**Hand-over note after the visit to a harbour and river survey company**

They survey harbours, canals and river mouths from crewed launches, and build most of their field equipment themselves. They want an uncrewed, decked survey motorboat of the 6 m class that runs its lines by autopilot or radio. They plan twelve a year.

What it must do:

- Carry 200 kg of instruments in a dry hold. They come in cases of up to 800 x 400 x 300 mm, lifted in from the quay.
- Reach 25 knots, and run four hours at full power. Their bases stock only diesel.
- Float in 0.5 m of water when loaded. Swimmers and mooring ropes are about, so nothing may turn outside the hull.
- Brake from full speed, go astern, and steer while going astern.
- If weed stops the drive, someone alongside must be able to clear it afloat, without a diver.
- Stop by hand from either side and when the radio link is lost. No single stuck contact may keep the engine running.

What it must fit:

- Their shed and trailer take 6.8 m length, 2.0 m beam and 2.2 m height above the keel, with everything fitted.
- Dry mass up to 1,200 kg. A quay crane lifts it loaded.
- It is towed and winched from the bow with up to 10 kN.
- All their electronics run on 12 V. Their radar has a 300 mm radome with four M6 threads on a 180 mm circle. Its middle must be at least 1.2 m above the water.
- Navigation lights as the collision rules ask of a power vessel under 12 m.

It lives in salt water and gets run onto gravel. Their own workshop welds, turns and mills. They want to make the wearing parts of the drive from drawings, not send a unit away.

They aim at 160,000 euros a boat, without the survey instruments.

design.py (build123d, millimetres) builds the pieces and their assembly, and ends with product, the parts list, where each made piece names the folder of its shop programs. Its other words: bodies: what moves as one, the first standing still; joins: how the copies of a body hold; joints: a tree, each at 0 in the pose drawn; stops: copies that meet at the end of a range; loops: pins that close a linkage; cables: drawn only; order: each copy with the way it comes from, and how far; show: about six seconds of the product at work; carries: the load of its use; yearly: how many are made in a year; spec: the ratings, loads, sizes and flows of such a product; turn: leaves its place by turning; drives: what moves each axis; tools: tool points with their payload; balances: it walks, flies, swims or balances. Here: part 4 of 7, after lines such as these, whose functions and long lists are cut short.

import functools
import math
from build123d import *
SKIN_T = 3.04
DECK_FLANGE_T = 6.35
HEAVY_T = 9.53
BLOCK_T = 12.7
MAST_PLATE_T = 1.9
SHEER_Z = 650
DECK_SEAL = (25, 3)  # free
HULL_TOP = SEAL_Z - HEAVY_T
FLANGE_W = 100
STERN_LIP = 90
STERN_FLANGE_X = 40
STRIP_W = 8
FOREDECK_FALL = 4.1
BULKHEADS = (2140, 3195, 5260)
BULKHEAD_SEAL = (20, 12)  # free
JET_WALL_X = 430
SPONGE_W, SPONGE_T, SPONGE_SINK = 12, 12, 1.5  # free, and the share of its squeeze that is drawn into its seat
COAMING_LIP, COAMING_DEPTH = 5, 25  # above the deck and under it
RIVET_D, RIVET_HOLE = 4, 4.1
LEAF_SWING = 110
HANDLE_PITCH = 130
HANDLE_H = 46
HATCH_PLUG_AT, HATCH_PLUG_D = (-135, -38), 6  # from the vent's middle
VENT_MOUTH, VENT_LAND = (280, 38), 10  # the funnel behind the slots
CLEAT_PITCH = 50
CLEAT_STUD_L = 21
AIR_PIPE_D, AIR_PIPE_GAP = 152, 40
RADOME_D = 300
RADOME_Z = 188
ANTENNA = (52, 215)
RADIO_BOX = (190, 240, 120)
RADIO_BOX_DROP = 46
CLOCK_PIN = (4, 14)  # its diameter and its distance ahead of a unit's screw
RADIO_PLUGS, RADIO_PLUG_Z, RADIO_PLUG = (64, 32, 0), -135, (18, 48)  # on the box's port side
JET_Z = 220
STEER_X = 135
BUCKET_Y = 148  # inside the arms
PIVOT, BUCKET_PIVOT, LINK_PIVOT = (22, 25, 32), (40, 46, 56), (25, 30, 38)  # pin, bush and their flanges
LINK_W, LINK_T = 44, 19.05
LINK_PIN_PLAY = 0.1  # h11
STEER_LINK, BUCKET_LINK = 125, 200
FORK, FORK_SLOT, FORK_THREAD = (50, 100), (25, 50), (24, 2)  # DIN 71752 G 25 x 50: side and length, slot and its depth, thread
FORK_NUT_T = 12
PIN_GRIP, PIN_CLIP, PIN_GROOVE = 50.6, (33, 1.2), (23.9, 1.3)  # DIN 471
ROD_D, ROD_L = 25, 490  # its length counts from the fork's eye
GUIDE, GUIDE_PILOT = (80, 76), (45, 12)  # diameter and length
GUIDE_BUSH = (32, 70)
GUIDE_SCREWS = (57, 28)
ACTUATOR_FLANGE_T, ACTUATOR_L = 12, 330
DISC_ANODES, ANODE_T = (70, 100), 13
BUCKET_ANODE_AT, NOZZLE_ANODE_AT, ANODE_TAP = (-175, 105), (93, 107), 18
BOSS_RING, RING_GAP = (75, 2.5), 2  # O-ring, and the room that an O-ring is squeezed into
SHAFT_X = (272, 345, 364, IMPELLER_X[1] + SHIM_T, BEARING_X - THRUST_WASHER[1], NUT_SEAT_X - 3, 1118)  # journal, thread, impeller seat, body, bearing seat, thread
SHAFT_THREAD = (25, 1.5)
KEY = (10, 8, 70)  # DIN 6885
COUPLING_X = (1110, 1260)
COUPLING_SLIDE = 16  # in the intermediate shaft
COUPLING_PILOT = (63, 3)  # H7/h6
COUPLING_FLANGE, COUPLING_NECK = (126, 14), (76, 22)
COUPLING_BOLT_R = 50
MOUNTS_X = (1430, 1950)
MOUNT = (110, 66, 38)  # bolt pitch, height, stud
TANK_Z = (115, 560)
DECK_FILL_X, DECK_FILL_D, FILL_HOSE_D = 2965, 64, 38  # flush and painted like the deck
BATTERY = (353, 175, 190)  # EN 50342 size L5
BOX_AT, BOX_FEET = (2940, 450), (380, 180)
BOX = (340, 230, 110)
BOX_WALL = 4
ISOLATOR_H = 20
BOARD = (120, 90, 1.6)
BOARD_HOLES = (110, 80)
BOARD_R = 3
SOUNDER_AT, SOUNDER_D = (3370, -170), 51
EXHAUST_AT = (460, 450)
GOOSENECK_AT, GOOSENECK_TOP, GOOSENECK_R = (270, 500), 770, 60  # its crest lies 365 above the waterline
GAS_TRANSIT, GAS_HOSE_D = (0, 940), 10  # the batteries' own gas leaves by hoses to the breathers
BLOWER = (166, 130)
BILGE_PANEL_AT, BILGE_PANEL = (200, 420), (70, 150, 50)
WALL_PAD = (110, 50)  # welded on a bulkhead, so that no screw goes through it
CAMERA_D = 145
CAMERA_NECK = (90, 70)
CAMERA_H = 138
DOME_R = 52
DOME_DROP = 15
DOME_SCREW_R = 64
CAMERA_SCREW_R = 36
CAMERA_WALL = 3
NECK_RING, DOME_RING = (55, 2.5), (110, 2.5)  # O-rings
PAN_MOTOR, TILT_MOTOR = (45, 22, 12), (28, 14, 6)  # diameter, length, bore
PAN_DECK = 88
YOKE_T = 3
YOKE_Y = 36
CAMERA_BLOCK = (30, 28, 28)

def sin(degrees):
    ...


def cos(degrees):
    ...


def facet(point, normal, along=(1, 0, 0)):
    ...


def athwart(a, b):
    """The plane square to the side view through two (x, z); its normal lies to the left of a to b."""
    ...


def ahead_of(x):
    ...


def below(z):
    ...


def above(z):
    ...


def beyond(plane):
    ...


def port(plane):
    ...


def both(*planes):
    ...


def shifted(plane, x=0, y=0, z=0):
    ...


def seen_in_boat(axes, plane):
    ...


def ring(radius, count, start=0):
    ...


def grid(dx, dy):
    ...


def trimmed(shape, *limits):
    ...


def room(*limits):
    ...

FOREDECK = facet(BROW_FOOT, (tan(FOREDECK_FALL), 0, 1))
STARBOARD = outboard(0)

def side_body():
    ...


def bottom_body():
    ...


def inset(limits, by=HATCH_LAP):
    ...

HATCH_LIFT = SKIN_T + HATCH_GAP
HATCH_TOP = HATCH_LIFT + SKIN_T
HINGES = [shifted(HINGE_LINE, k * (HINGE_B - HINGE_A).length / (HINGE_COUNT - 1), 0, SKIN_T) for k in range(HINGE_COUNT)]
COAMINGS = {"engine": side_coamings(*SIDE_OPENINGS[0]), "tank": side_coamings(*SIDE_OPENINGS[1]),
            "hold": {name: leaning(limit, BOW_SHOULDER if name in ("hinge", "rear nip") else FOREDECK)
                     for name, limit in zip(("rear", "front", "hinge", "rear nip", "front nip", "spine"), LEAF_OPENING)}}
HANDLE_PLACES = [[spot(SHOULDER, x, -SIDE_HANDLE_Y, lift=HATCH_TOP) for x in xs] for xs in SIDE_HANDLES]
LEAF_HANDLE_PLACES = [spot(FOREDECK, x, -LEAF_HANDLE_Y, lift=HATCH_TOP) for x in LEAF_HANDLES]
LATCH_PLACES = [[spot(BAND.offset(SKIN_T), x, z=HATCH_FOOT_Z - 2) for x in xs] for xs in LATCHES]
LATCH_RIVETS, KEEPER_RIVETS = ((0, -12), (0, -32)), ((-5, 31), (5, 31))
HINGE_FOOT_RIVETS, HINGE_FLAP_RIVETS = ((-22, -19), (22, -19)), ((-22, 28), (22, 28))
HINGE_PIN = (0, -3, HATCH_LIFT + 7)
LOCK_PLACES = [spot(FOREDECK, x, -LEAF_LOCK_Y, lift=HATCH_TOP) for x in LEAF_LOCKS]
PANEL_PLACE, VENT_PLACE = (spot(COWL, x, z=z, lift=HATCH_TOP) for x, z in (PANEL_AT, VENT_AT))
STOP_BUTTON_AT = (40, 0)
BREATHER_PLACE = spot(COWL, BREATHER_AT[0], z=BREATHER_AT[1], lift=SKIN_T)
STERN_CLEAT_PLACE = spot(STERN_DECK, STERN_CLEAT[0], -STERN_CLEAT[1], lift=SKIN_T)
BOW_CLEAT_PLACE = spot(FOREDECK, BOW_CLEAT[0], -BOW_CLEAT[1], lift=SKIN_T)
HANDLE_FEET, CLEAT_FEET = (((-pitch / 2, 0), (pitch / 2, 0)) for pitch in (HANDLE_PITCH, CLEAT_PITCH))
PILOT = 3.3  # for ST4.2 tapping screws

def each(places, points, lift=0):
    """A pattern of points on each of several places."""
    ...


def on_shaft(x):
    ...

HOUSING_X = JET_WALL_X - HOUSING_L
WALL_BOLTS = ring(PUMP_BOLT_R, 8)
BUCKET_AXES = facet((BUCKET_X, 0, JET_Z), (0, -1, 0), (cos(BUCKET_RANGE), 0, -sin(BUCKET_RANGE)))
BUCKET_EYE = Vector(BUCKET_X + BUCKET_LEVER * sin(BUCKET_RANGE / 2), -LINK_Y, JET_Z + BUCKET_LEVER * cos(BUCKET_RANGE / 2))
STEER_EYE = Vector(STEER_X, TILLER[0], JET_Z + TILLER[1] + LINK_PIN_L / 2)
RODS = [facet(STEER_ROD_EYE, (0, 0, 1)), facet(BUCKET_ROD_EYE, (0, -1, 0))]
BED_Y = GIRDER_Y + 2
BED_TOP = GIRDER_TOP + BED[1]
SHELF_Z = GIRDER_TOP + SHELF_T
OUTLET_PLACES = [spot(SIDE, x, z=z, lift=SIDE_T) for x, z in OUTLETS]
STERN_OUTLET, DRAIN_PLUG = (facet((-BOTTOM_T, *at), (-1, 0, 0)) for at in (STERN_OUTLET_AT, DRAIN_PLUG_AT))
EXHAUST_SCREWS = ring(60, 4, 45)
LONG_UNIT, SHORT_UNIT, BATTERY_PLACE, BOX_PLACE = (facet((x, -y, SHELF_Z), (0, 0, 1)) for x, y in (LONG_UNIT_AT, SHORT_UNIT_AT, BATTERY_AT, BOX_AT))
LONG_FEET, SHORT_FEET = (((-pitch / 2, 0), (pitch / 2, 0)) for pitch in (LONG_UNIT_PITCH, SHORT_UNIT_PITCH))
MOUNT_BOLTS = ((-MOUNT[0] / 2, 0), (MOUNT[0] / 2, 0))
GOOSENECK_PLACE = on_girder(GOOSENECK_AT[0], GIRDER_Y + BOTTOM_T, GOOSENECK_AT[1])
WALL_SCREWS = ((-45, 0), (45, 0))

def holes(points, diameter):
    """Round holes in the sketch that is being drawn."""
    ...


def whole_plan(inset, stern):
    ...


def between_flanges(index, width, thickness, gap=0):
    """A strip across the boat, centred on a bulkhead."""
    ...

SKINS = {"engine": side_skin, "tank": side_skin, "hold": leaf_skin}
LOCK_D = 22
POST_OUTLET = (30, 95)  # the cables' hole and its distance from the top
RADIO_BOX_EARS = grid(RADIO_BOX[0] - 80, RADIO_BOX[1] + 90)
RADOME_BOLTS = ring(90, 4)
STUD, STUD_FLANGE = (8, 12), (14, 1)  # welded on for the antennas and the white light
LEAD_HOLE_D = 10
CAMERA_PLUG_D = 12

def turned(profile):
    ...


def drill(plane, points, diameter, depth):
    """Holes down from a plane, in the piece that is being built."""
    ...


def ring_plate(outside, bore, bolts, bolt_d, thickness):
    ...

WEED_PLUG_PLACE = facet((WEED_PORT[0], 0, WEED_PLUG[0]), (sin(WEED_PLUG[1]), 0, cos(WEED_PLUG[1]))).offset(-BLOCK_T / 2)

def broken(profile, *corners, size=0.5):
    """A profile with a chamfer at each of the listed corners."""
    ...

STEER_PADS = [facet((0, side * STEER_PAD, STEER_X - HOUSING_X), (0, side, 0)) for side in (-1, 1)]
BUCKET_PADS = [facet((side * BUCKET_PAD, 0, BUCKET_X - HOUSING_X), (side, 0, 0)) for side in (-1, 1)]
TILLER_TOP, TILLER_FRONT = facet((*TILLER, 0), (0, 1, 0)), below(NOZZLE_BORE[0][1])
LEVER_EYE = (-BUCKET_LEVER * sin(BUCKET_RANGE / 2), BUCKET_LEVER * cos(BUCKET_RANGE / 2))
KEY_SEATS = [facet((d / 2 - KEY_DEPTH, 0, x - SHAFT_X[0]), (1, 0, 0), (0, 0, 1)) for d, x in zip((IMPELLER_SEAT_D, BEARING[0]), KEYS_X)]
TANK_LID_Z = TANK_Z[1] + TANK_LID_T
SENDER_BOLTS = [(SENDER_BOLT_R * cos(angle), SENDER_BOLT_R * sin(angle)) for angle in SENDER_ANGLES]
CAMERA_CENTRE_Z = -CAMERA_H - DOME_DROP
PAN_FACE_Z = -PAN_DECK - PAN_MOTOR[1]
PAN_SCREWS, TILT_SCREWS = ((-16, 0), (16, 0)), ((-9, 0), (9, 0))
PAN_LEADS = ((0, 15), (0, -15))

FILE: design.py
def make_camera_housing():
    neck, neck_h = CAMERA_NECK[0] / 2, CAMERA_NECK[1]
    rim, wall, mouth = CAMERA_D / 2, CAMERA_WALL, NECK_RING[0] / 2 - CAMERA_WALL
    with BuildPart() as housing:
        add(turned([(mouth, 0), (neck, 0), (neck, 8 - neck_h), (rim - 6, -neck_h), (rim, -neck_h - 6), (rim, -CAMERA_H), (DOME_R, -CAMERA_H), (DOME_R, 14 - CAMERA_H), (rim - wall, 24 - CAMERA_H),
                    (rim - wall, -PAN_DECK), (PAN_MOTOR[2] / 2, -PAN_DECK), (PAN_MOTOR[2] / 2, wall - PAN_DECK), (neck - wall, wall - PAN_DECK), (neck - wall, -26), (mouth, -14)]))
        for face, (bore, cord) in ((above(0), NECK_RING), (below(-CAMERA_H), DOME_RING)):
            with BuildSketch(face):
                Circle(bore / 2 + 1.3 * cord)
                Circle(bore / 2 - 0.3, mode=Mode.SUBTRACT)
            extrude(amount=RING_GAP, mode=Mode.SUBTRACT)
        drill(Plane.XY, ring(CAMERA_SCREW_R, 4, 45), PILOT, 13)
        drill(Plane.XY.offset(wall - PAN_DECK), PAN_SCREWS, 3.4, wall)
        drill(Plane.XY.offset(wall - PAN_DECK), PAN_LEADS, 7, wall)
        drill(above(-CAMERA_H), ring(DOME_SCREW_R, 4, 45), 2.3, 11)
    return housing.part


def make_camera_yoke():
    """From the pan motor's rotor down to the tilt motor; z = 0 is the rotor's face."""
    drop = PAN_FACE_Z - CAMERA_CENTRE_Z
    with BuildPart() as yoke:
        with BuildSketch():
            Circle(PAN_MOTOR[0] / 2)
            Rectangle(TILT_MOTOR[0], YOKE_Y + YOKE_T, align=(Align.CENTER, Align.MIN))
            holes([(0, 0)], PAN_MOTOR[2])
            holes(PAN_SCREWS, 3.4)
        extrude(amount=-YOKE_T)
        with BuildSketch(facet((0, YOKE_Y, -drop), (0, 1, 0))):
            Circle(TILT_MOTOR[0] / 2)
            Rectangle(TILT_MOTOR[0], drop, align=(Align.CENTER, Align.MAX))
            holes([(0, 0)], TILT_MOTOR[2])
            holes(TILT_SCREWS, 2.9)
        extrude(amount=YOKE_T)
    return yoke.part


CRADLE_Y = YOKE_Y - TILT_MOTOR[1]
BLOCK_SCREWS = ((-9, 0), (9, 0))
BLOCK_BACK = facet((-CAMERA_BLOCK[0] / 2 - YOKE_T, 0, 0), (-1, 0, 0))


def make_camera_cradle():
    """From the tilt motor's rotor round to the camera's back; its origin is where the two axes cross."""
    with BuildPart() as cradle:
        with BuildSketch(facet((0, CRADLE_Y, 0), (0, 1, 0))):
            Circle(TILT_MOTOR[0] / 2)
            Rectangle(-BLOCK_BACK.origin.X, TILT_MOTOR[0], align=(Align.MAX, Align.CENTER))
            holes([(0, 0)], TILT_MOTOR[2])
            holes(TILT_SCREWS, 2.9)
        extrude(amount=-YOKE_T)
        with BuildSketch(BLOCK_BACK):
            with Locations((CRADLE_Y, 0)):
                Rectangle(CRADLE_Y + CAMERA_BLOCK[1] / 2, TILT_MOTOR[0], align=(Align.MAX, Align.CENTER))
            holes(BLOCK_SCREWS, 2.9)
        extrude(amount=-YOKE_T)
    return cradle.part


def make_stop_board():
    with BuildPart() as board:
        with BuildSketch():
            RectangleRounded(*BOARD[:2], BOARD_R)
            holes(grid(*BOARD_HOLES), 3.2)
        extrude(amount=BOARD[2])
    return board.part


# Bought: standard parts. A screw's origin is under its head, and its shank points down
UP, DOWN = (Align.CENTER, Align.CENTER, Align.MIN), (Align.CENTER, Align.CENTER, Align.MAX)


def rod(diameter, start, end, mode=Mode.ADD):
    """A cylinder between two points, in the piece that is being built."""
    run = Vector(end) - Vector(start)
    add(Solid.make_cylinder(diameter / 2, run.length, facet(start, run)), mode=mode)


def block(low, high, radius=0, mode=Mode.ADD):
    """A box between two corners, its upright edges rounded, in the piece that is being built."""
    box = Solid.make_box(*(Vector(high) - Vector(low)), Plane(origin=low))
    add(box.fillet(radius, box.edges().filter_by(Axis.Z)) if radius else box, mode=mode)


def socket_screw(profile, key):
    top = max(z for _, z in profile)
    with BuildPart() as screw:
        add(turned(profile))
        with BuildSketch(Plane.XY.offset(top)):
            RegularPolygon(key / 2, 6, major_radius=False)
        extrude(amount=-key / 2, mode=Mode.SUBTRACT)
    return screw.part


def make_cap_screw(d, length):
    head, key = {2.5: (4.5, 2), 3: (5.5, 2.5), 4: (7, 3), 5: (8.5, 4), 6: (10, 5), 8: (13, 6), 10: (16, 8), 12: (18, 10)}[d]
    return socket_screw([(0, -length), (d / 2, -length), (d / 2, 0), (head / 2, 0), (head / 2, d), (0, d)], key)


def make_button_screw(d, length):
    head, height, key = {4: (3.8, 2.2, 2.5), 6: (5.25, 3.3, 4), 8: (7, 4.4, 5)}[d]
    return socket_screw([(0, -length), (d / 2, -length), (d / 2, 0), (head, 0), (0.9 * head, 0.4 * height), (0.42 * d, height), (0, height)], key)


def make_set_screw(d, length):
    return socket_screw([(0, -length), (0.4 * d, -length), (d / 2, 0.1 * d - length), (d / 2, 0), (0, 0)], d / 2)


def make_rivet(grip):
    r, head, height = RIVET_D / 2, 0.875 * RIVET_D, 0.6 * RIVET_D
    with BuildPart() as rivet:
        with BuildSketch(Plane.XZ):
            with BuildLine():
                Polyline((head, 0), (r, 0), (r, -grip), (head, -grip))
                TangentArc((0, height), (head, 0), tangent=(1, 0))
                TangentArc((0, -grip - height), (head, -grip), tangent=(1, 0))
                Line((0, height), (0, -grip - height))
            make_face()
        revolve(axis=Axis.Z)
    return rivet.part


def make_tapping_screw(d, length):
    head = 1.9 * d / 2
    return turned([(0, -length), (0.1 * d, -length), (d / 2, 0.8 * d - length), (d / 2, 0), (head, 0), (head, 0.48 * d), (0.65 * head, 0.83 * d), (0, 0.83 * d)])


def make_nut(d, flats, height):
    with BuildPart() as nut:
        with BuildSketch():
            RegularPolygon(flats / 2, 6, major_radius=False)
            holes([(0, 0)], d)
        extrude(amount=height)
    return nut.part


def make_lock_nut(d):
    flats, height, top = {6: (10, 5.2, 7), 8: (13, 6.8, 9.2), 10: (16, 8.4, 11.4), 16: (24, 14.8, 19.6)}[d]
    with BuildPart() as nut:
        add(make_nut(d, flats, height))
        add(turned([(d / 2, height), (0.47 * flats, height), (0.4 * flats, top), (d / 2, top)]))
    return nut.part


def make_ring(bore, outside, length):
    return turned([(bore / 2, 0), (outside / 2, 0), (outside / 2, length), (bore / 2, length)])


def make_shaft_nut():
    with BuildPart() as nut:
        add(make_ring(SHAFT_THREAD[0], 38, 10))
        with PolarLocations(19, 4):
            Box(4, 5, 10, align=UP, mode=Mode.SUBTRACT)
    return nut.part


IMPELLER_NUT = (47, 16)


def make_impeller_nut():
    """Run on by hand; its six screws are tightened with a straight key, along the journal."""
    with BuildPart() as nut:
        add(make_ring(SHAFT_THREAD[0], *IMPELLER_NUT))
        with Locations(*each([below(IMPELLER_NUT[1])], ring(18.5, 6))):
            add(make_cap_screw(5, 5))
    return nut.part


def make_circlip(groove, size):
    with BuildPart() as clip:
        add(make_ring(groove[0], *size))
        Box(size[0], 5, 2 * size[0], align=(Align.MIN, Align.CENTER, Align.CENTER), mode=Mode.SUBTRACT)
    return clip.part


def make_clevis_pin():
    pin, head, groove = (LINK_PIVOT[0] - LINK_PIN_PLAY) / 2, 16, PIN_GROOVE[0] / 2
    near, far = -PIN_GRIP, -PIN_GRIP - PIN_GROOVE[1]
    return turned(broken([(0, far - 3), (pin, far - 3), (pin, far), (groove, far), (groove, near), (pin, near), (pin, 0), (head, 0), (head, 5), (0, 5)], 1, 8, size=1))


def make_rod_fork():
    """Its origin is the middle of its eye, and x runs along the rod."""
    (side, length), (slot, depth) = FORK, FORK_SLOT
    with BuildPart() as fork:
        with BuildSketch():
            Circle(side / 2)
            Rectangle(depth + 14, side, align=(Align.MIN, Align.CENTER))
            holes([(0, 0)], LINK_PIVOT[0])
        extrude(amount=side / 2, both=True)
        rod(42, (depth, 0, 0), (length, 0, 0))
        Box(2 * depth, side, slot, mode=Mode.SUBTRACT)
        rod(FORK_THREAD[0], (depth, 0, 0), (length, 0, 0), Mode.SUBTRACT)
    return fork.part


def make_disc_anode(diameter):
    r = diameter / 2
    return turned([(4.5, 0), (r, 0), (r, ANODE_T - 5), (r - 5, ANODE_T), (4.5, ANODE_T)])


def make_grease_nipple():
    with BuildPart() as nipple:
        add(turned([(0, -5.5), (3, -5.5), (3, 0), (2.4, 0), (2.4, 6), (3.25, 7.5), (2.2, 10), (0, 10)]))
        add(make_nut(4, 7, 3))
    return nipple.part


def make_weed_knob():
    with BuildPart() as knob:
        add(turned([(0, -20), (4, -20), (4, 0), (9, 0), (9, 12), (20, 16), (20, 26), (0, 26)]))
        with PolarLocations(24, 6):
            Cylinder(8, 26, align=UP, mode=Mode.SUBTRACT)
    return knob.part


def make_key():
    with BuildPart() as key:
        with BuildSketch():
            SlotOverall(KEY[2] - 0.2, KEY[0])
        extrude(amount=KEY[1])
    return key.part


def make_weld_stud():
    (d, length), (flange_d, flange_t) = STUD, STUD_FLANGE
    return turned([(0, 0), (flange_d / 2, 0), (flange_d / 2, flange_t), (d / 2, flange_t), (d / 2, length), (0, length)])


def make_o_ring(bore, cord):
    with BuildPart() as seal:
        Torus((bore + cord) / 2, cord / 2)
    return seal.part


def make_grommet(hole_d, bore_d, rim_d, sheet, lip):
    hole, bore, rim = hole_d / 2, bore_d / 2, rim_d / 2
    return turned([(bore, lip), (rim, lip), (rim, 0), (hole, 0), (hole, -sheet), (rim, -sheet), (rim, -sheet - lip), (bore, -sheet - lip)])


def make_post_grommet():
    hole = POST_OUTLET[0] / 2 + 0.1
    return turned([(hole - 3, 2), (hole + 2, 2), (hole + 2, 0), (hole, 0), (hole, -9), (hole - 3, -9)])


def make_lead_grommet():
    hole, under = LEAD_HOLE_D / 2, -MAST_PLATE_T
    return turned([(2.75, 2), (hole + 1.5, 2), (hole + 1.5, 0), (hole, 0), (hole, under), (hole + 0.5, under), (hole - 0.5, under - 5), (2.75, under - 5)])


def make_hatch_plug():
    hole = HATCH_PLUG_D / 2
    return turned([(0, 2), (hole + 1, 2), (hole + 3, 0), (hole + 0.1, 0), (hole + 0.1, -SKIN_T - 1), (0, -SKIN_T - 1)])


def make_gland():
    with BuildPart() as gland:
        add(turned([(5, -8), (8, -8), (8, 0), (7.6, 0), (7.6, 5.5), (10.6, 5.5), (10.6, 19), (7.6, 25), (5, 25)]))
        add(make_nut(12, 19, 3.5))
    return gland.part


CAMERA_PLUG_END = (-34, 0, 11)


def make_camera_plug():
    with BuildPart() as plug:
        add(turned([(0, -9), (CAMERA_PLUG_D / 2, -9), (CAMERA_PLUG_D / 2, 0), (9, 0), (9, 18), (0, 18)]))
        rod(12, (0, 0, CAMERA_PLUG_END[2]), CAMERA_PLUG_END)
    return plug.part


# Bought: seals, foam and the rubbing strip
def make_rubbing_strip():
    with BuildPart() as strip:
        with BuildSketch() as plan:
            add(whole_plan(-STRIP_W, -STERN_LIP - STRIP_W))
            fillet(plan.vertices().group_by(Axis.X)[0], 30 + STRIP_W)
        with BuildSketch(mode=Mode.PRIVATE) as edge:
            add(whole_plan(0, -STERN_LIP))
            fillet(edge.vertices().group_by(Axis.X)[0], 30)
        extrude(amount=SHEER_Z - HULL_TOP + 4)
        extrude(edge.sketch, amount=2 * HEAVY_T + DECK_FLANGE_T, mode=Mode.SUBTRACT)
    return strip.part


def hatch_seal(bay):
    """Soft hollow strip round a coaming, drawn solid at its free thickness."""
    skin, inner = SKINS[bay], inset(COAMINGS[bay].values(), -SKIN_T - 2)
    with BuildPart() as seal:
        add(skin(SKIN_T - SPONGE_SINK + SPONGE_T, inset(inner, -SPONGE_W)))
        add(skin(SKIN_T - SPONGE_SINK, []), mode=Mode.SUBTRACT)
        add(room(*inner), mode=Mode.SUBTRACT)
    return seal.part


def make_aft_hatch_seal():
    return hatch_seal("engine")


def make_forward_hatch_seal():
    return hatch_seal("tank")


def make_leaf_seal():
    return hatch_seal("hold")


def make_vent_seal():
    with BuildPart() as seal:
        with BuildSketch():
            Rectangle(*(size + 2 * VENT_LAND for size in VENT_MOUTH))
            Rectangle(*VENT_MOUTH, mode=Mode.SUBTRACT)
        extrude(amount=SPONGE_T)
    return seal.part


def make_deck_seal():
    """Along the flanges' inner edge, drawn at its free thickness."""
    width, thickness = DECK_SEAL
    with BuildPart() as seal:
        with BuildSketch():
            add(whole_plan(FLANGE_W - width, STERN_FLANGE_X - width))
            add(whole_plan(FLANGE_W, STERN_FLANGE_X), mode=Mode.SUBTRACT)
        extrude(amount=thickness)
    return seal.part


def make_bulkhead_seal(index):
    return between_flanges(index, *BULKHEAD_SEAL)


def make_bow_foam():
    inward = Pos(-1, 1, 1)
    with BuildPart() as foam:
        add(trimmed(room(ahead_of(BULKHEADS[2] + SKIN_T), below(HULL_TOP - 10), STARBOARD), inward * side_body(), inward * bottom_body()))
        mirror(about=Plane.XZ)
    return foam.part


# Bought: deck fittings
def make_handle():
    half = HANDLE_PITCH / 2
    with BuildPart() as handle:
        with BuildSketch(Plane.XZ) as loop:
            Polygon((-half - 10, 0), (-half + 9, 0), (-half + 17, HANDLE_H - 11), (half - 17, HANDLE_H - 11), (half - 9, 0), (half + 10, 0), (half - 6, HANDLE_H), (6 - half, HANDLE_H), align=None)
            fillet(loop.vertices().group_by(Axis.Y)[-1], 16)
            fillet(loop.vertices().filter_by_position(Axis.Y, HANDLE_H - 11.1, HANDLE_H - 10.9).filter_by(lambda v: abs(v.X) < half - 16), 9)
        extrude(amount=9, both=True)
        drill(beyond(Plane.XY), HANDLE_FEET, 6, 12)
    return handle.part


def make_cleat():
    with BuildPart() as cleat:
        add(Rot(0, 90, 0) * Pos(-23, 0, 0) * turned([(0, -85), (3, -85), (7, -35), (7, 35), (3, 85), (0, 85)]))
        with Locations(*CLEAT_FEET):
            Cone(11, 6, 22, align=UP)
            Cylinder(4, CLEAT_STUD_L, align=DOWN)
    return cleat.part


def make_eye_bolt():
    with BuildPart() as eye:
        add(turned([(0, -17), (4, -17), (4, 0), (9, 0), (9, 3), (5, 8), (0, 8)]))
        with Locations((0, 0, 29)):
            Torus(23, 3.5, rotation=(90, 0, 0))
    return eye.part


def make_bow_eye():
    """For a light painter only; the boat is towed and winched by the lug on its stem."""
    half = CLEAT_PITCH / 2
    with BuildPart() as eye:
        with BuildLine(Plane.XZ):
            FilletPolyline((-half, -30), (-half, 38), (half, 38), (half, -30), radius=20)
        with BuildSketch(Plane.XY.offset(-30)):
            with Locations((-half, 0)):
                Circle(4)
        sweep()
        with Locations(*CLEAT_FEET):
            Cylinder(9, 3, align=UP)
    return eye.part


LATCH_PIN, LATCH_SWING, LATCH_T = (0, -20, HATCH_LIFT + 4.5), 180, 2


def make_latch():
    """The part of a draw latch that lies on the band."""
    _, y, z = LATCH_PIN
    with BuildPart() as latch:
        block((-11, -39, 0), (11, -4, LATCH_T))
        for x in (-8, 5):
            block((x, -39, 2), (x + 3, -12, z + 2))
        for x in (-11, 5):
            block((x, -7, 2), (x + 6, -4, z - 1.5))
        block((-11, -44, 4), (11, -38, z - 1.5))
        rod(3, (-11, y, z), (11, y, z))
        drill(Plane.XY.offset(LATCH_T), LATCH_RIVETS, RIVET_HOLE, LATCH_T)
    return latch.part


def make_latch_loop():
    """Reaches over the hatch's edge and springs behind the keeper."""
    _, y, z = LATCH_PIN
    with BuildPart() as loop:
        for x in (-11, 8.1):
            block((x, y, z - 1.5), (x + 2.9, 23, z + 1.5))
            rod(6, (x, y, z), (x + 2.9, y, z))
        rod(3, (-9, 21.5, z), (9, 21.5, z))
        rod(3.1, (-11, y, z), (11, y, z), Mode.SUBTRACT)
    return loop.part


def make_latch_keeper():
    """The loop rides down its ramp and draws the hatch in."""
    with BuildPart() as keeper:
        block((-11, 14, 0), (11, 37, LATCH_T))
        with BuildSketch(Plane.YZ):
            Polygon((14, LATCH_T), (20, LATCH_T), (20, 5.5), (15, 12), (14, 12), align=None)
        extrude(amount=7, both=True)
        drill(Plane.XY.offset(LATCH_T), KEEPER_RIVETS, RIVET_HOLE, LATCH_T)
    return keeper.part


HINGE_W, HINGE_KNUCKLE_D, HINGE_T = 66, 12, 3


def make_hinge_foot():
    _, y, z = HINGE_PIN
    half, r = HINGE_W / 2, HINGE_KNUCKLE_D / 2
    with BuildPart() as foot:
        block((-half, -26, 0), (half, -1, HINGE_T))
        for x in (-half, 13):
            block((x, y - r, HINGE_T), (x + half - 13, -1, z))
            rod(2 * r, (x, y, z), (x + half - 13, y, z))
        rod(5, (-half, y, z), (half, y, z))
        drill(Plane.XY.offset(HINGE_T), HINGE_FOOT_RIVETS, RIVET_HOLE, HINGE_T)
    return foot.part


def make_hinge_flap():
    """Its spur meets the hinge's foot when the leaf is wide open."""
    _, y, z = HINGE_PIN
    half, r, spur = HINGE_W / 2, HINGE_KNUCKLE_D / 2, 19
    angle = 180 + math.degrees(math.asin((z - HINGE_T) / spur)) - LEAF_SWING
    with BuildPart() as flap:
        block((-half, 5, HATCH_LIFT), (half, 35, HATCH_LIFT + HINGE_T))
        block((-12.8, y + 3, HATCH_LIFT), (12.8, 8, z))
        rod(2 * r, (-12.8, y, z), (12.8, y, z))
        with BuildSketch(Plane.YZ):
            Polygon((y, z), (y + r * cos(angle - 60), z + r * sin(angle - 60)), (y + spur * cos(angle), z + spur * sin(angle)), align=None)
        extrude(amount=8, both=True)
        rod(5.1, (-half, y, z), (half, y, z), Mode.SUBTRACT)
        drill(Plane.XY.offset(HATCH_LIFT + HINGE_T), HINGE_FLAP_RIVETS, RIVET_HOLE, HINGE_T)
    return flap.part


LOCK_GRIP = HATCH_TOP + COAMING_DEPTH + SKIN_T * sin(FOREDECK_FALL)


def make_lock_body():
    return turned([(6, 5), (LOCK_D / 2, 5), (LOCK_D / 2, -SKIN_T), (15, -SKIN_T), (15, 0.1 - LOCK_GRIP), (6, 0.1 - LOCK_GRIP)])


def make_lock_cam():
    """Its ramps pass under the coaming and draw the leaf down onto the seal."""
    with BuildPart() as cam:
        add(socket_screw([(0, -LOCK_GRIP - 4), (5.95, -LOCK_GRIP - 4), (5.95, 5.1), (9, 5.1), (9, 7), (0, 7)], 8))
        with BuildSketch(Plane.YZ.offset(-9)):
            with Locations((0, -LOCK_GRIP)):
                Polygon((-20, -7), (20, -7), (20, -6), (4, 0), (-4, 0), (-20, -6), align=None)
        extrude(amount=65)
        split(bisect_by=athwart((45, -LOCK_GRIP), (56, -LOCK_GRIP - 6)), keep=Keep.BOTTOM)
    return cam.part


def make_stop_button():
    return turned([(0, -34), (10, -34), (10, -12), (LOCK_D / 2, -12), (LOCK_D / 2, 0), (14, 0), (14, 3), (9, 4), (9, 7), (0, 7)])


def skin_fitting(d, flange_d, reach, bore, barb=0):
    tail = [(bore / 2, -reach - 30), (barb / 2, -reach - 30), (barb / 2, -reach)] if barb else [(bore / 2, -reach)]
    return turned([*tail, (d / 2, -reach), (d / 2, 0), (flange_d / 2, 0), (flange_d / 2, 2), (flange_d / 2 - 6, 5), (bore / 2, 5)])


def make_skin_outlet():
    return skin_fitting(26, 40, 18, 14, 19)


def make_breather():
    """Its hood opens downward."""
    with BuildPart() as vent:
        add(skin_fitting(26, 40, 18, 7, GAS_HOSE_D))
        add(turned([(11, 5), (14, 5), (13, 11), (7, 15), (0, 15), (0, 12), (6, 12), (10, 10)]))
        block((-7, -15, 5), (7, 0, 9), mode=Mode.SUBTRACT)
    return vent.part


def make_drain_plug():
    return skin_fitting(26, 40, 18, 0)


FILL_TAILS, FILL_TAIL_L = ((10, 0), (-22, 0)), 80


def make_deck_fill():
    """The tank's vent ends under its cap, so the vent hose rises all the way and no water gets in."""
    with BuildPart() as fill:
        add(turned([(0, -25), (DECK_FILL_D / 2, -25), (DECK_FILL_D / 2, 0), (44, 0), (42, 3), (0, 3)]))
        block((-14, -2, 1), (14, 2, 3), mode=Mode.SUBTRACT)
        for (x, y), d in zip(FILL_TAILS, (FILL_HOSE_D, 16)):
            rod(d, (x, y, -25), (x, y, -FILL_TAIL_L))
    return fill.part


def make_water_inlet():
    return skin_fitting(33, 56, 22, 25)


SOUNDER_L = 70


def make_echo_sounder():
    return skin_fitting(SOUNDER_D, 75, SOUNDER_L, 0)


def make_seacock():
    with BuildPart() as valve:
        add(turned([(16.5, 0), (28, 0), (28, 6), (22, 8), (22, 34), (27, 40), (27, 66), (20, 74), (16, 74), (16, 105), (12.5, 105), (12.5, 22), (16.5, 22)]))
        rod(14, (24, 0, 53), (38, 0, 53))
        block((38, -9, 44), (42, 9, 120))
    return valve.part


def make_anode():
    with BuildPart() as anode:
        block((-115, -12.5, 0), (115, 12.5, 3))
        block((-75, -30, 0), (75, 30, 25), 15)
    return anode.part


def make_exhaust_outlet():
    with BuildPart() as outlet:
        add(turned([(42, -70), (45, -70), (45, 0), (72, 0), (72, 4), (45, 4), (45, 22), (42, 22)]))
        drill(Plane.XY.offset(4), EXHAUST_SCREWS, 6.6, 4)
        rod(96, (0, 0, 22), (0, 0, 25))
    return outlet.part


# Bought: the drive
RISER_TOP, RISER_END = (255, 330, 500), (95, 369, 403)  # of the exhaust
RISER_CAP = facet(Vector(RISER_TOP) + (0, 0, 50), (0, 0, 1))
RISER_PIPE = facet(RISER_END, Vector(RISER_TOP) - Vector(RISER_END), (0, 0, 1))
RISER_BOSS = facet(RISER_PIPE.from_local_coords((52, 0, 50)), RISER_PIPE.x_dir)
VALVE_THREAD, SWITCH_THREAD, RISER_TAP = (20, 1.5), (12, 1.5), 15


def make_engine():
    """Four-cylinder diesel with its gearbox; the origin is the face of the output flange."""
    foot_z = BED_TOP + MOUNT[1] - JET_Z
    with BuildPart() as engine:
        block((30, -105, -110), (190, 105, 130), 30)
        rod(330, (190, 0, 0), (280, 0, 0))
        block((280, -130, -60), (770, 130, 290), 20)
        block((330, -100, -145), (750, 100, -60), 30)
        block((290, -115, 290), (760, 115, 380), 15)
        block((305, -85, 380), (745, 85, 450), 35)
        rod(50, (400, 0, 450), (400, 0, 475))
        # Heat exchanger, turbocharger and exhaust riser to port
        rod(120, (330, 185, 340), (760, 185, 340))
        block((360, 110, 290), (730, 170, 360))
        rod(150, (215, 170, 330), (330, 170, 330))
        rod(90, (255, 170, 330), (255, 330, 330))
        rod(100, (255, 330, 280), RISER_CAP.origin)
        rod(EXHAUST_D, RISER_TOP, RISER_END)
        rod(24, RISER_BOSS.offset(-20).origin, RISER_BOSS.origin)
        drill(RISER_CAP, [(0, 0)], VALVE_THREAD[0], RISER_TAP)
        drill(RISER_BOSS, [(0, 0)], SWITCH_THREAD[0], RISER_TAP)
        # Air filter, intake manifold, starter, alternator, oil filter and controller to starboard
        rod(170, (90, -60, 330), (230, -60, 330))
        rod(80, (230, -60, 330), (300, -60, 330))
        rod(80, (320, -150, 340), (740, -150, 340))
        rod(90, (280, -170, 30), (470, -170, 30))
        rod(135, (650, -190, 215), (790, -190, 215))
        rod(90, (560, -120, 110), (560, -240, 110))
        block((340, -160, 140), (520, -130, 270))
        # Belt drive and raw water pump
        for d, y, z in ((150, 0, 0), (110, 0, 230), (65, -190, 215), (100, 165, 110)):
            rod(d, (765, y, z), (815, y, z))
        rod(90, (690, 165, 110), (770, 165, 110))
        for x in MOUNTS_X:
            x -= COUPLING_X[1]
            block((x - 35, -BED_Y - 30, foot_z), (x + 35, BED_Y + 30, foot_z + 14), 20)
            with BuildSketch(*each([below(foot_z)], [(x, -BED_Y), (x, BED_Y)])):
                SlotOverall(27, 17)
            extrude(amount=14, mode=Mode.SUBTRACT)
        rod(50.1, (30, 0, 0), (120, 0, 0), Mode.SUBTRACT)
    return engine.part


def screw_in(thread, flats, body_d, height):
    """A valve or switch with a threaded nose and a hexagon."""
    with BuildPart() as unit:
        add(turned([(0, 3 - RISER_TAP), (thread[0] / 2, 3 - RISER_TAP), (thread[0] / 2, 0), (body_d / 2, 0), (body_d / 2, height - 2), (body_d / 2 - 2, height), (0, height)]))
        add(make_nut(thread[0] - 2, flats, 10))
    return unit.part


def make_siphon_valve():
    """In the water jacket at the riser's top: shut while the pump presses, it lets air in when the engine stops."""
    return screw_in(VALVE_THREAD, 30, 28, 45)


def make_exhaust_switch():
    """Behind the water's inlet: the gas there passes 95 C seconds after the water fails."""
    return screw_in(SWITCH_THREAD, 22, 20, 30)


def make_engine_output():
    with BuildPart() as output:
        add(turned([(0, 0), (COUPLING_FLANGE[0] / 2, 0), (COUPLING_FLANGE[0] / 2, 18), (30, 18), (30, 29.9), (25, 29.9), (25, 119.9), (0, 119.9)]))
        drill(Plane.XY.offset(18), ring(COUPLING_BOLT_R, 4, 45), 10, 18)
        drill(above(0), [(0, 0)], *COUPLING_PILOT)
    return output.part


def make_engine_mount():
    _, height, stud = MOUNT
    with BuildPart() as mount:
        with BuildSketch():
            SlotOverall(MOUNT[0] + 40, 66)
            holes(MOUNT_BOLTS, 11)
        extrude(amount=8)
        add(turned([(0, 8), (33, 8), (29, height - 22), (16, height - 16), (16, height), (8, height), (8, height + stud), (0, height + stud)]))
    return mount.part


COUPLING_L = COUPLING_X[1] - COUPLING_X[0]
SPLINE_D, SPLINE_L = 30, 32


def joint_half(*middle):
    """A flange with its pilot and its constant-velocity joint, drawn as one with its boot."""
    rim, pilot, reach = COUPLING_FLANGE[0] / 2, COUPLING_PILOT[0] / 2 - 0.02, COUPLING_PILOT[1] - 0.5
    with BuildPart() as half:
        add(turned([(0, 10), (27, 10), (27, -reach), (pilot, -reach), (pilot, 0), (rim, 0), (rim, 12), (41, 12), (41, 46), (30, 54), *middle]))
        drill(Plane.XY.offset(12), ring(COUPLING_BOLT_R, 4, 45), 10.5, 12)
    return half.part


SLEEVE_END = COUPLING_L - 54 - COUPLING_SLIDE


def make_intermediate_shaft():
    """The half on the pump; its spline slides in the other half."""
    tip = COUPLING_L - SLEEVE_END + SPLINE_L
    return joint_half((SPLINE_D / 2, 54), (SPLINE_D / 2, tip), (0, tip))

def make_intermediate_sleeve():
    floor, bore = SLEEVE_END - SPLINE_L - COUPLING_SLIDE, SPLINE_D / 2 + 0.02
    return joint_half((22, 54), (22, SLEEVE_END), (bore, SLEEVE_END), (bore, floor), (0, floor))


def make_actuator():
    """Its pilot centres it in the rod guide; z = 0 is the face of its flange."""
    bore, pilot, rim, flange_t = ROD_D / 2 + 0.05, GUIDE_BUSH[0] / 2 - 0.02, GUIDE[0] / 2, ACTUATOR_FLANGE_T
    with BuildPart() as case:
        add(turned([(bore, -4), (pilot, -4), (pilot, 0), (rim, 0), (rim, flange_t), (24, flange_t), (24, ACTUATOR_L), (0, ACTUATOR_L), (0, ACTUATOR_L - 30), (bore, ACTUATOR_L - 30)]))
        block((-40, -30, ACTUATOR_L - 20), (40, 108, ACTUATOR_L + 30), 28)
        rod(76, (0, 68, ACTUATOR_L - 180), (0, 68, ACTUATOR_L - 20))
        drill(below(flange_t), grid(*GUIDE_SCREWS), 9, flange_t)
    return case.part


ROD_THREAD = (FORK[1] - 36, FORK[1] + FORK_NUT_T + 2)


def make_push_rod():
    """Its origin is the eye of the fork that is screwed onto it."""
    with BuildPart() as push:
        rod(FORK_THREAD[0], (ROD_THREAD[0], 0, 0), (ROD_THREAD[1], 0, 0))
        rod(ROD_D, (ROD_THREAD[1], 0, 0), (ROD_L, 0, 0))
    return push.part


FOOT_T = 5
EXHAUST_D, WATER_D, BILGE_D = 90, 32, 19
MUFFLER_PORT = (175, 150)
STRAINER_PORTS = [facet((85 * cos(angle), 85 * sin(angle), z), (cos(angle), sin(angle), 0)) for angle, z in ((-60, 125), (-35, 100), (30, 130))]
PUMP_OUTLET = (0, 70, 36)


def unit_foot(feet, width):
    with BuildPart() as foot:
        with BuildSketch():
            RectangleRounded(2 * feet[1][0] + 24, width, 10)
            holes(feet, 6.6)
        extrude(amount=FOOT_T)
    return foot.part


def make_muffler():
    with BuildPart() as muffler:
        add(unit_foot(LONG_FEET, 90))
        rod(200, (-150, 0, 103), (150, 0, 103))
        rod(EXHAUST_D, (-MUFFLER_PORT[0], 0, MUFFLER_PORT[1]), (MUFFLER_PORT[0], 0, MUFFLER_PORT[1]))
    return muffler.part


GOOSENECK_Z = EXHAUST_AT[0] - GOOSENECK_PLACE.origin.Y
GOOSENECK_PORTS = [(side * (GOOSENECK_R + 70), z - GOOSENECK_AT[1], GOOSENECK_Z) for side, z in ((-1, SHELF_Z + MUFFLER_PORT[1]), (1, EXHAUST_AT[1]))]


def make_gooseneck():
    """Lifts the exhaust between muffler and transom, so that the sea can't run back."""
    bend = GOOSENECK_TOP - GOOSENECK_R - GOOSENECK_AT[1]
    with BuildPart() as neck:
        with BuildSketch(facet((GOOSENECK_R, bend, GOOSENECK_Z), (0, 1, 0))):
            Circle(EXHAUST_D / 2 + 3)
        revolve(axis=Axis((0, bend, 0), (0, 0, 1)), revolution_arc=180)
        for side, (x, y, z) in zip((-1, 1), GOOSENECK_PORTS):
            rod(EXHAUST_D + 6, (side * GOOSENECK_R, y - 50, z), (side * GOOSENECK_R, bend, z))
            rod(EXHAUST_D, (side * GOOSENECK_R, y, z), (x, y, z))
        add(wall_plate(), rotation=(0, 0, 90))
        block((-25, -20, 3), (25, 20, GOOSENECK_Z))
    return neck.part


def make_extinguisher():
    with BuildPart() as bottle:
        add(unit_foot(LONG_FEET, 70))
        add(Pos(-165, 0, 68) * Rot(0, 90, 0) * turned([(0, 0), (55, 0), (65, 15), (65, 240), (45, 275), (16, 290), (16, 325), (0, 325)]))
    return bottle.part


def make_strainer():
    with BuildPart() as strainer:
        add(unit_foot(SHORT_FEET, 70))
        add(turned([(0, FOOT_T), (45, FOOT_T), (55, 150), (62, 150), (62, 175), (0, 180)]))
        for port_of in STRAINER_PORTS:
            rod(WATER_D, port_of.offset(-85).origin, port_of.origin)
    return strainer.part


def make_blower():
    """Its cuff is clipped onto an air box's spigot; it draws the hot air from under the roof."""
    cuff, rim, length = AIR_PIPE_D / 2, BLOWER[0] / 2, BLOWER[1]
    with BuildPart() as blower:
        add(turned([(cuff, 0), (cuff + 4, 0), (cuff + 4, 28), (rim, 36), (rim, length), (rim - 3, length), (rim - 3, 38), (cuff, 30)]))
        rod(55, (0, 0, 45), (0, 0, length - 15))
        block((-3, 1 - rim, 70), (3, rim - 1, 100))
    return blower.part


def wall_plate():
    with BuildPart() as plate:
        with BuildSketch():
            RectangleRounded(*WALL_PAD, 6)
            holes(WALL_SCREWS, 6.6)
        extrude(amount=3)
    return plate.part


def make_bilge_pump():
    with BuildPart() as pump:
        add(wall_plate())
        rod(68, (0, -70, 36), (0, -25, 36))
        rod(56, (0, -25, 36), (0, 45, 36))
        rod(BILGE_D, (0, 45, 36), PUMP_OUTLET)
    return pump.part


def make_bilge_panel():
    width, height, depth = BILGE_PANEL
    with BuildPart() as panel:
        add(wall_plate())
        block((-width / 2, -height / 2, 3), (width / 2, height / 2, depth), 4)
    return panel.part


FLOAT_TOP = (0, 30, 23)


def make_float_switch():
    """The float rises inside a guard."""
    with BuildPart() as switch:
        add(wall_plate())
        rod(42, (0, -45, FLOAT_TOP[2]), FLOAT_TOP)
    return switch.part


def make_fuel_filter():
    with BuildPart() as unit:
        add(wall_plate())
        block((-32, -20, 3), (32, 25, 75))
        rod(72, (0, -150, 42), (0, -20, 42))
    return unit.part


def make_battery_switch():
    with BuildPart() as switch:
        add(wall_plate())
        block((-35, -35, 3), (35, 35, 48), 8)
        rod(50, (0, 0, 48), (0, 0, 56))
        block((-6, -26, 56), (6, 26, 72))
    return switch.part


def make_payload_socket():
    with BuildPart() as socket:
        add(wall_plate())
        block((-35, -35, 3), (35, 35, 48), 8)
        for x in (-16, 16):
            rod(24, (x, 0, 48), (x, 0, 62))
    return socket.part


def make_battery():
    length, width, height = BATTERY
    with BuildPart() as battery:
        block((-length / 2, -width / 2, 0), (length / 2, width / 2, height), 8)
        for x in (-1, 1):
            rod(18, (x * (length / 2 - 30), 0, height), (x * (length / 2 - 30), 0, height + 18))
    return battery.part


def box_feet():
    with BuildPart() as feet:
        with BuildSketch():
            RectangleRounded(BOX_FEET[0] + 24, BOX[1], 12)
            holes(grid(*BOX_FEET), 6.6)
        extrude(amount=FOOT_T)
    return feet.part


def make_power_box():
    with BuildPart() as box:
        add(box_feet())
        block((-BOX[0] / 2, -BOX[1] / 2, FOOT_T), (BOX[0] / 2, BOX[1] / 2, BOX[2]), 12)
    return box.part


def make_isolator():
    return turned([(0, -8), (3, -8), (3, 0), (12, 0), (12, ISOLATOR_H), (3, ISOLATOR_H), (3, ISOLATOR_H - 9), (0, ISOLATOR_H - 9)])


LID_SCREWS = grid(BOX[0] - 18, BOX[1] - 18)
BOARD_AT, COMPUTER_AT, BOSS_TOP = (-85, 20), (70, 0), 17
BOARD_SCREWS = [(BOARD_AT[0] + x, BOARD_AT[1] + y) for x, y in grid(*BOARD_HOLES)]
COMPUTER_FEET = ((0, -82), (0, 82))
COMPUTER_SCREWS = [(COMPUTER_AT[0] + x, COMPUTER_AT[1] + y) for x, y in COMPUTER_FEET]
GLANDS = [facet((x, -BOX[1] / 2, z), (0, -1, 0)) for x, z in ((-125, 70), (-85, 70), (-45, 70), (25, 30), (55, 30), (85, 30), (115, 30), (-10, 70), (70, 52))]


def make_control_box():
    length, width, height = BOX
    with BuildPart() as box:
        add(make_power_box())
        block((BOX_WALL - length / 2, BOX_WALL - width / 2, FOOT_T), (length / 2 - BOX_WALL, width / 2 - BOX_WALL, height), 8, Mode.SUBTRACT)
        for points, d, top in ((LID_SCREWS, 14, height), (BOARD_SCREWS, 7, BOSS_TOP), (COMPUTER_SCREWS, 10, BOSS_TOP)):
            with Locations(*points):
                Cylinder(d / 2, top, align=UP)
        drill(Plane.XY.offset(height), LID_SCREWS, 4, 12)
        drill(Plane.XY.offset(BOSS_TOP), BOARD_SCREWS, 3, 10)
        drill(Plane.XY.offset(BOSS_TOP), COMPUTER_SCREWS, 4, 12)
        for gland in GLANDS:
            drill(gland, [(0, 0)], 16, BOX_WALL)
    return box.part


def make_control_lid():
    with BuildPart() as lid:
        with BuildSketch():
            RectangleRounded(*BOX[:2], 12)
            holes(LID_SCREWS, 4.5)
        extrude(amount=BOX_WALL)
    return lid.part


def make_autopilot():
    with BuildPart() as computer:
        block((-55, -90, 0), (55, 90, BOX_WALL), 5)
        block((-55, -70, BOX_WALL), (55, 70, 38), 5)
        for k in range(-4, 5):
            block((12 * k - 1.5, -66, 38), (12 * k + 1.5, 66, 46))
        drill(Plane.XY.offset(BOX_WALL), COMPUTER_FEET, 4.5, BOX_WALL)
    return computer.part


FILLER_NECK_L = 70


def make_filler_neck():
    return turned([(16, 0), (24, 0), (24, 6), (FILL_HOSE_D / 2, 6), (FILL_HOSE_D / 2, FILLER_NECK_L), (16, FILLER_NECK_L)])


def make_fuel_sender():
    with BuildPart() as sender:
        add(ring_plate(70, 0, SENDER_BOLTS, 5.5, 4))
        rod(36, (0, 0, 4), (0, 0, 40))
        rod(14, (0, 0, 0), (0, 0, TANK_Z[0] + 20 - TANK_LID_Z))
        rod(32, (0, 0, -200), (0, 0, -230))
        block((-55, -10, 18), (-12, 10, 46), 4)
    return sender.part


# Bought: the mast's sensors
def on_stud(profile):
    """A round unit with a tapped foot."""
    r, z = STUD_FLANGE[0] / 2 + 0.5, STUD_FLANGE[1] + 0.5
    return turned([(0, STUD[1] + 2), (STUD[0] / 2, STUD[1] + 2), (STUD[0] / 2, z), (r, z), (r, 0), *profile])


def make_antenna():
    r, height = ANTENNA[0] / 2, ANTENNA[1]
    return on_stud([(r - 5, 0), (r - 5, 30), (r, 36), (r, height - 12), (r - 4, height - 4), (r - 11, height), (0, height)])


def aimed(profile):
    """A round unit that is drawn down by a screw from behind its plate; a pin in its foot sets its bearing."""
    with BuildPart() as body:
        add(turned([(0, 13), (4, 13), (4, 0), *profile]))
        with Locations((CLOCK_PIN[1], 0)):
            Cylinder(CLOCK_PIN[0] / 2, MAST_PLATE_T + 1, align=DOWN)
    return body.part


def make_compass():
    return aimed([(30, 0), (30, 10), (128, 14), (135, 22), (128, 32), (70, 40), (0, 42)])


LIGHT_STEM_H = 420


def make_light_stem():
    return on_stud([(21, 0), (21, 30), (9, 34), (9, LIGHT_STEM_H), (0, LIGHT_STEM_H)])


def make_masthead_light():
    return turned([(0, 0), (9, 0), (19, 2), (19, 30), (12, 38), (0, 38)])


def make_side_light():
    return aimed([(22, 0), (22, 34), (18, 44), (0, 46)])


def make_side_camera():
    return aimed([(18, 0), (18, 4), (13, 6), (13, 52), (58, 56), (58, 84), (34, 92), (0, 92)])


def make_side_camera_dome():
    with BuildPart() as dome:
        Cylinder(30, 10, align=UP)
        with Locations((0, 0, 10)):
            Sphere(30, 0, 90, align=UP)
    return dome.part


RADOME_FOOT = (130, 54)
RADOME_HUB_D, RADOME_LEG, RADOME_ARM = 90, (24, 26), (18, 8)
RADOME_BAND = 16


def make_radome():
    with BuildPart() as radome:
        with Locations((0, 0, RADOME_Z)):
            Sphere(RADOME_D / 2)
            Sphere(RADOME_D / 2 - 4, mode=Mode.SUBTRACT)
        rod(RADOME_FOOT[0], (0, 0, RADOME_FOOT[1]), (0, 0, RADOME_FOOT[1] + 8))
        split(bisect_by=Plane.XY.offset(RADOME_FOOT[1]))
        add(Pos(0, 0, RADOME_Z - RADOME_BAND / 2) * make_ring(RADOME_D - 4, RADOME_D + 2, RADOME_BAND), mode=Mode.SUBTRACT)
    return radome.part


def make_radome_foot():
    """A hub that takes the cable, and four arms on short legs."""
    (leg_d, leg_h), (arm_w, arm_t) = RADOME_LEG, RADOME_ARM
    with BuildPart() as foot:
        rod(RADOME_HUB_D, (0, 0, 0), (0, 0, RADOME_FOOT[1]))
        rod(RADOME_FOOT[0], (0, 0, RADOME_FOOT[1] - arm_t), (0, 0, RADOME_FOOT[1]))
        for x, y in RADOME_BOLTS:
            rod(leg_d, (x, y, 0), (x, y, leg_h))
        with Locations((0, 0, leg_h - arm_t / 2)), PolarLocations(0, 2, angular_range=180):
            Box(2 * RADOME_BOLTS[0][0], arm_w, arm_t)
        drill(beyond(Plane.XY), RADOME_BOLTS, 6, 14)
    return foot.part


def make_radio_box():
    length, width, height = RADIO_BOX
    with BuildPart() as box:
        block((-length / 2, -width / 2, -RADIO_BOX_DROP - height), (length / 2, width / 2, -RADIO_BOX_DROP), 10)
        for x, y in RADIO_BOX_EARS[::2]:
            block((x - 9, y - 9, -RADIO_BOX_DROP - 6), (x + 9, 9 - y, -RADIO_BOX_DROP))
        for x, y in RADIO_BOX_EARS:
            rod(14, (x, y, -RADIO_BOX_DROP), (x, y, 0))
        for x in RADIO_PLUGS:
            rod(RADIO_PLUG[0], (x, width / 2, RADIO_PLUG_Z), (x, width / 2 + RADIO_PLUG[1], RADIO_PLUG_Z))
        drill(Plane.XY, RADIO_BOX_EARS, 6, 14)
    return box.part


def make_camera_dome():
    with BuildPart() as dome:
        with BuildSketch(Plane.XZ):
            with Locations((0, -DOME_DROP)):
                Circle(DOME_R)
                Rectangle(2 * DOME_R, DOME_DROP, align=(Align.CENTER, Align.MIN))
                Circle(DOME_R - 3, mode=Mode.SUBTRACT)
                Rectangle(2 * DOME_R - 6, DOME_DROP, align=(Align.CENTER, Align.MIN), mode=Mode.SUBTRACT)
            Rectangle(DOME_R, 2 * DOME_R, align=(Align.MIN, Align.MAX), mode=Mode.INTERSECT)
        revolve(axis=Axis.Z)
        add(Pos(0, 0, -3) * ring_plate(CAMERA_D - 6, 2 * DOME_R - 2, ring(DOME_SCREW_R, 4, 45), 3.2, 3))
    return dome.part


def motor_half(size, screws, screw_d, rotor):
    """One half of a hollow-shaft gimbal motor, from its mounting face at z = 0 up to the other half."""
    outside, length, bore = size
    half, shaft = length / 2, bore / 2 + 1.5
    profile = [(shaft, half - 0.2), (shaft, length - 1), (bore / 2, length - 1), (bore / 2, 0)] if rotor else [(shaft + 0.05, half - 0.2), (shaft + 0.05, 0.9), (bore / 2, 0.9), (bore / 2, 0)]
    with BuildPart() as part:
        add(turned([(outside / 2, 0), (outside / 2, half - 0.2), *profile]))
        drill(beyond(Plane.XY), screws, screw_d, 6)
    return part.part


def make_camera_block():
    length, width, height = CAMERA_BLOCK
    with BuildPart() as camera:
        Box(length, width, height)
        rod(22, (0, 0, 0), (length, 0, 0))
        drill(BLOCK_BACK.offset(-YOKE_T), BLOCK_SCREWS, 2.5, 6)
    return camera.part


# Places of the pieces that several lines share
def copies(piece, *places):
    return [place.location * piece for place in places]


def under(places, depth=0):
    """The same places seen from behind, at a depth."""
    return [beyond(place.offset(-depth)) for place in places]


def level(z, x=0, y=0):
    return facet((x, y, z), (0, 0, 1))


HATCH_HANDLES = [place for places in HANDLE_PLACES for place in places]
ALL_HANDLES = both(*HATCH_HANDLES, *LEAF_HANDLE_PLACES)
ALL_CLEATS = both(STERN_CLEAT_PLACE, BOW_CLEAT_PLACE)


def handed(place):
    """A fitting that is symmetric about its own y, to starboard and to port."""
    twin = port(place)
    return [place, Plane(origin=twin.origin, x_dir=-twin.x_dir, z_dir=twin.z_dir)]


LATCHES_BOTH = [side for places in LATCH_PLACES for place in places for side in handed(place)]
HINGES_BOTH = [side for place in HINGES for side in handed(place)]
LOCKS = both(Plane(origin=LOCK_PLACES[0].origin, x_dir=-FOREDECK.x_dir, z_dir=FOREDECK.z_dir), LOCK_PLACES[1])
SKIN_OUTLETS, DRAIN_PLUGS, BREATHERS = [*both(*OUTLET_PLACES), STERN_OUTLET], both(DRAIN_PLUG), handed(BREATHER_PLACE)
STOP_BUTTONS = both(shifted(PANEL_PLACE, *STOP_BUTTON_AT, SKIN_T))
HOUSING_PLACE, NOZZLE_PLACE = on_shaft(HOUSING_X), on_shaft(STEER_X)
STEER_PIVOTS, BUCKET_PIVOTS = ([seen_in_boat(HOUSING_PLACE, pad) for pad in pads] for pads in (STEER_PADS, BUCKET_PADS))
ARM_FACES = [BUCKET_AXES.offset(BUCKET_Y + BLOCK_T), beyond(BUCKET_AXES.offset(-BUCKET_Y - BLOCK_T))]
LEVER_PLACE = facet(shifted(ARM_FACES[0], *LEVER_EYE).origin, BUCKET_AXES.z_dir, BUCKET_AXES.origin - shifted(BUCKET_AXES, *LEVER_EYE).origin)
LINKS = [facet(eye, rod.z_dir, rod.origin - eye) for eye, rod in zip((STEER_EYE, BUCKET_EYE), RODS)]
LINK_BUSHES = [face.offset(LINK_T / 2) for link, length in zip(LINKS, (STEER_LINK, BUCKET_LINK)) for eye in each([link], [(0, 0), (length, 0)]) for face in (eye, beyond(eye))]
TILLER_PIN = seen_in_boat(NOZZLE_PLACE, TILLER_TOP)
CLEVIS_PINS = [*(rod.offset(FORK[0] / 2) for rod in RODS), LEVER_PLACE.offset(FORK_SLOT[0] + BLOCK_T)]
FORK_BACK = facet((FORK[1], 0, 0), (1, 0, 0))
ANODE_PLACES = [shifted(ARM_FACES[0], *BUCKET_ANODE_AT), port(shifted(ARM_FACES[0], *BUCKET_ANODE_AT)), seen_in_boat(NOZZLE_PLACE, shifted(TILLER_FRONT, *NOZZLE_ANODE_AT)), beyond(WEED_PLUG_PLACE)]
WALL_BOLT_PLACES = under(each([on_shaft(JET_WALL_X)], WALL_BOLTS))
KEY_PLACES = [seen_in_boat(on_shaft(SHAFT_X[0]), seat) for seat in KEY_SEATS]
ENGINE_PLACE = level(JET_Z, COUPLING_X[1])
SIPHON_PLACE, EXHAUST_SWITCH = (seen_in_boat(ENGINE_PLACE, seat) for seat in (RISER_CAP, RISER_BOSS))
CONTROL_BOX = port(BOX_PLACE).offset(ISOLATOR_H)
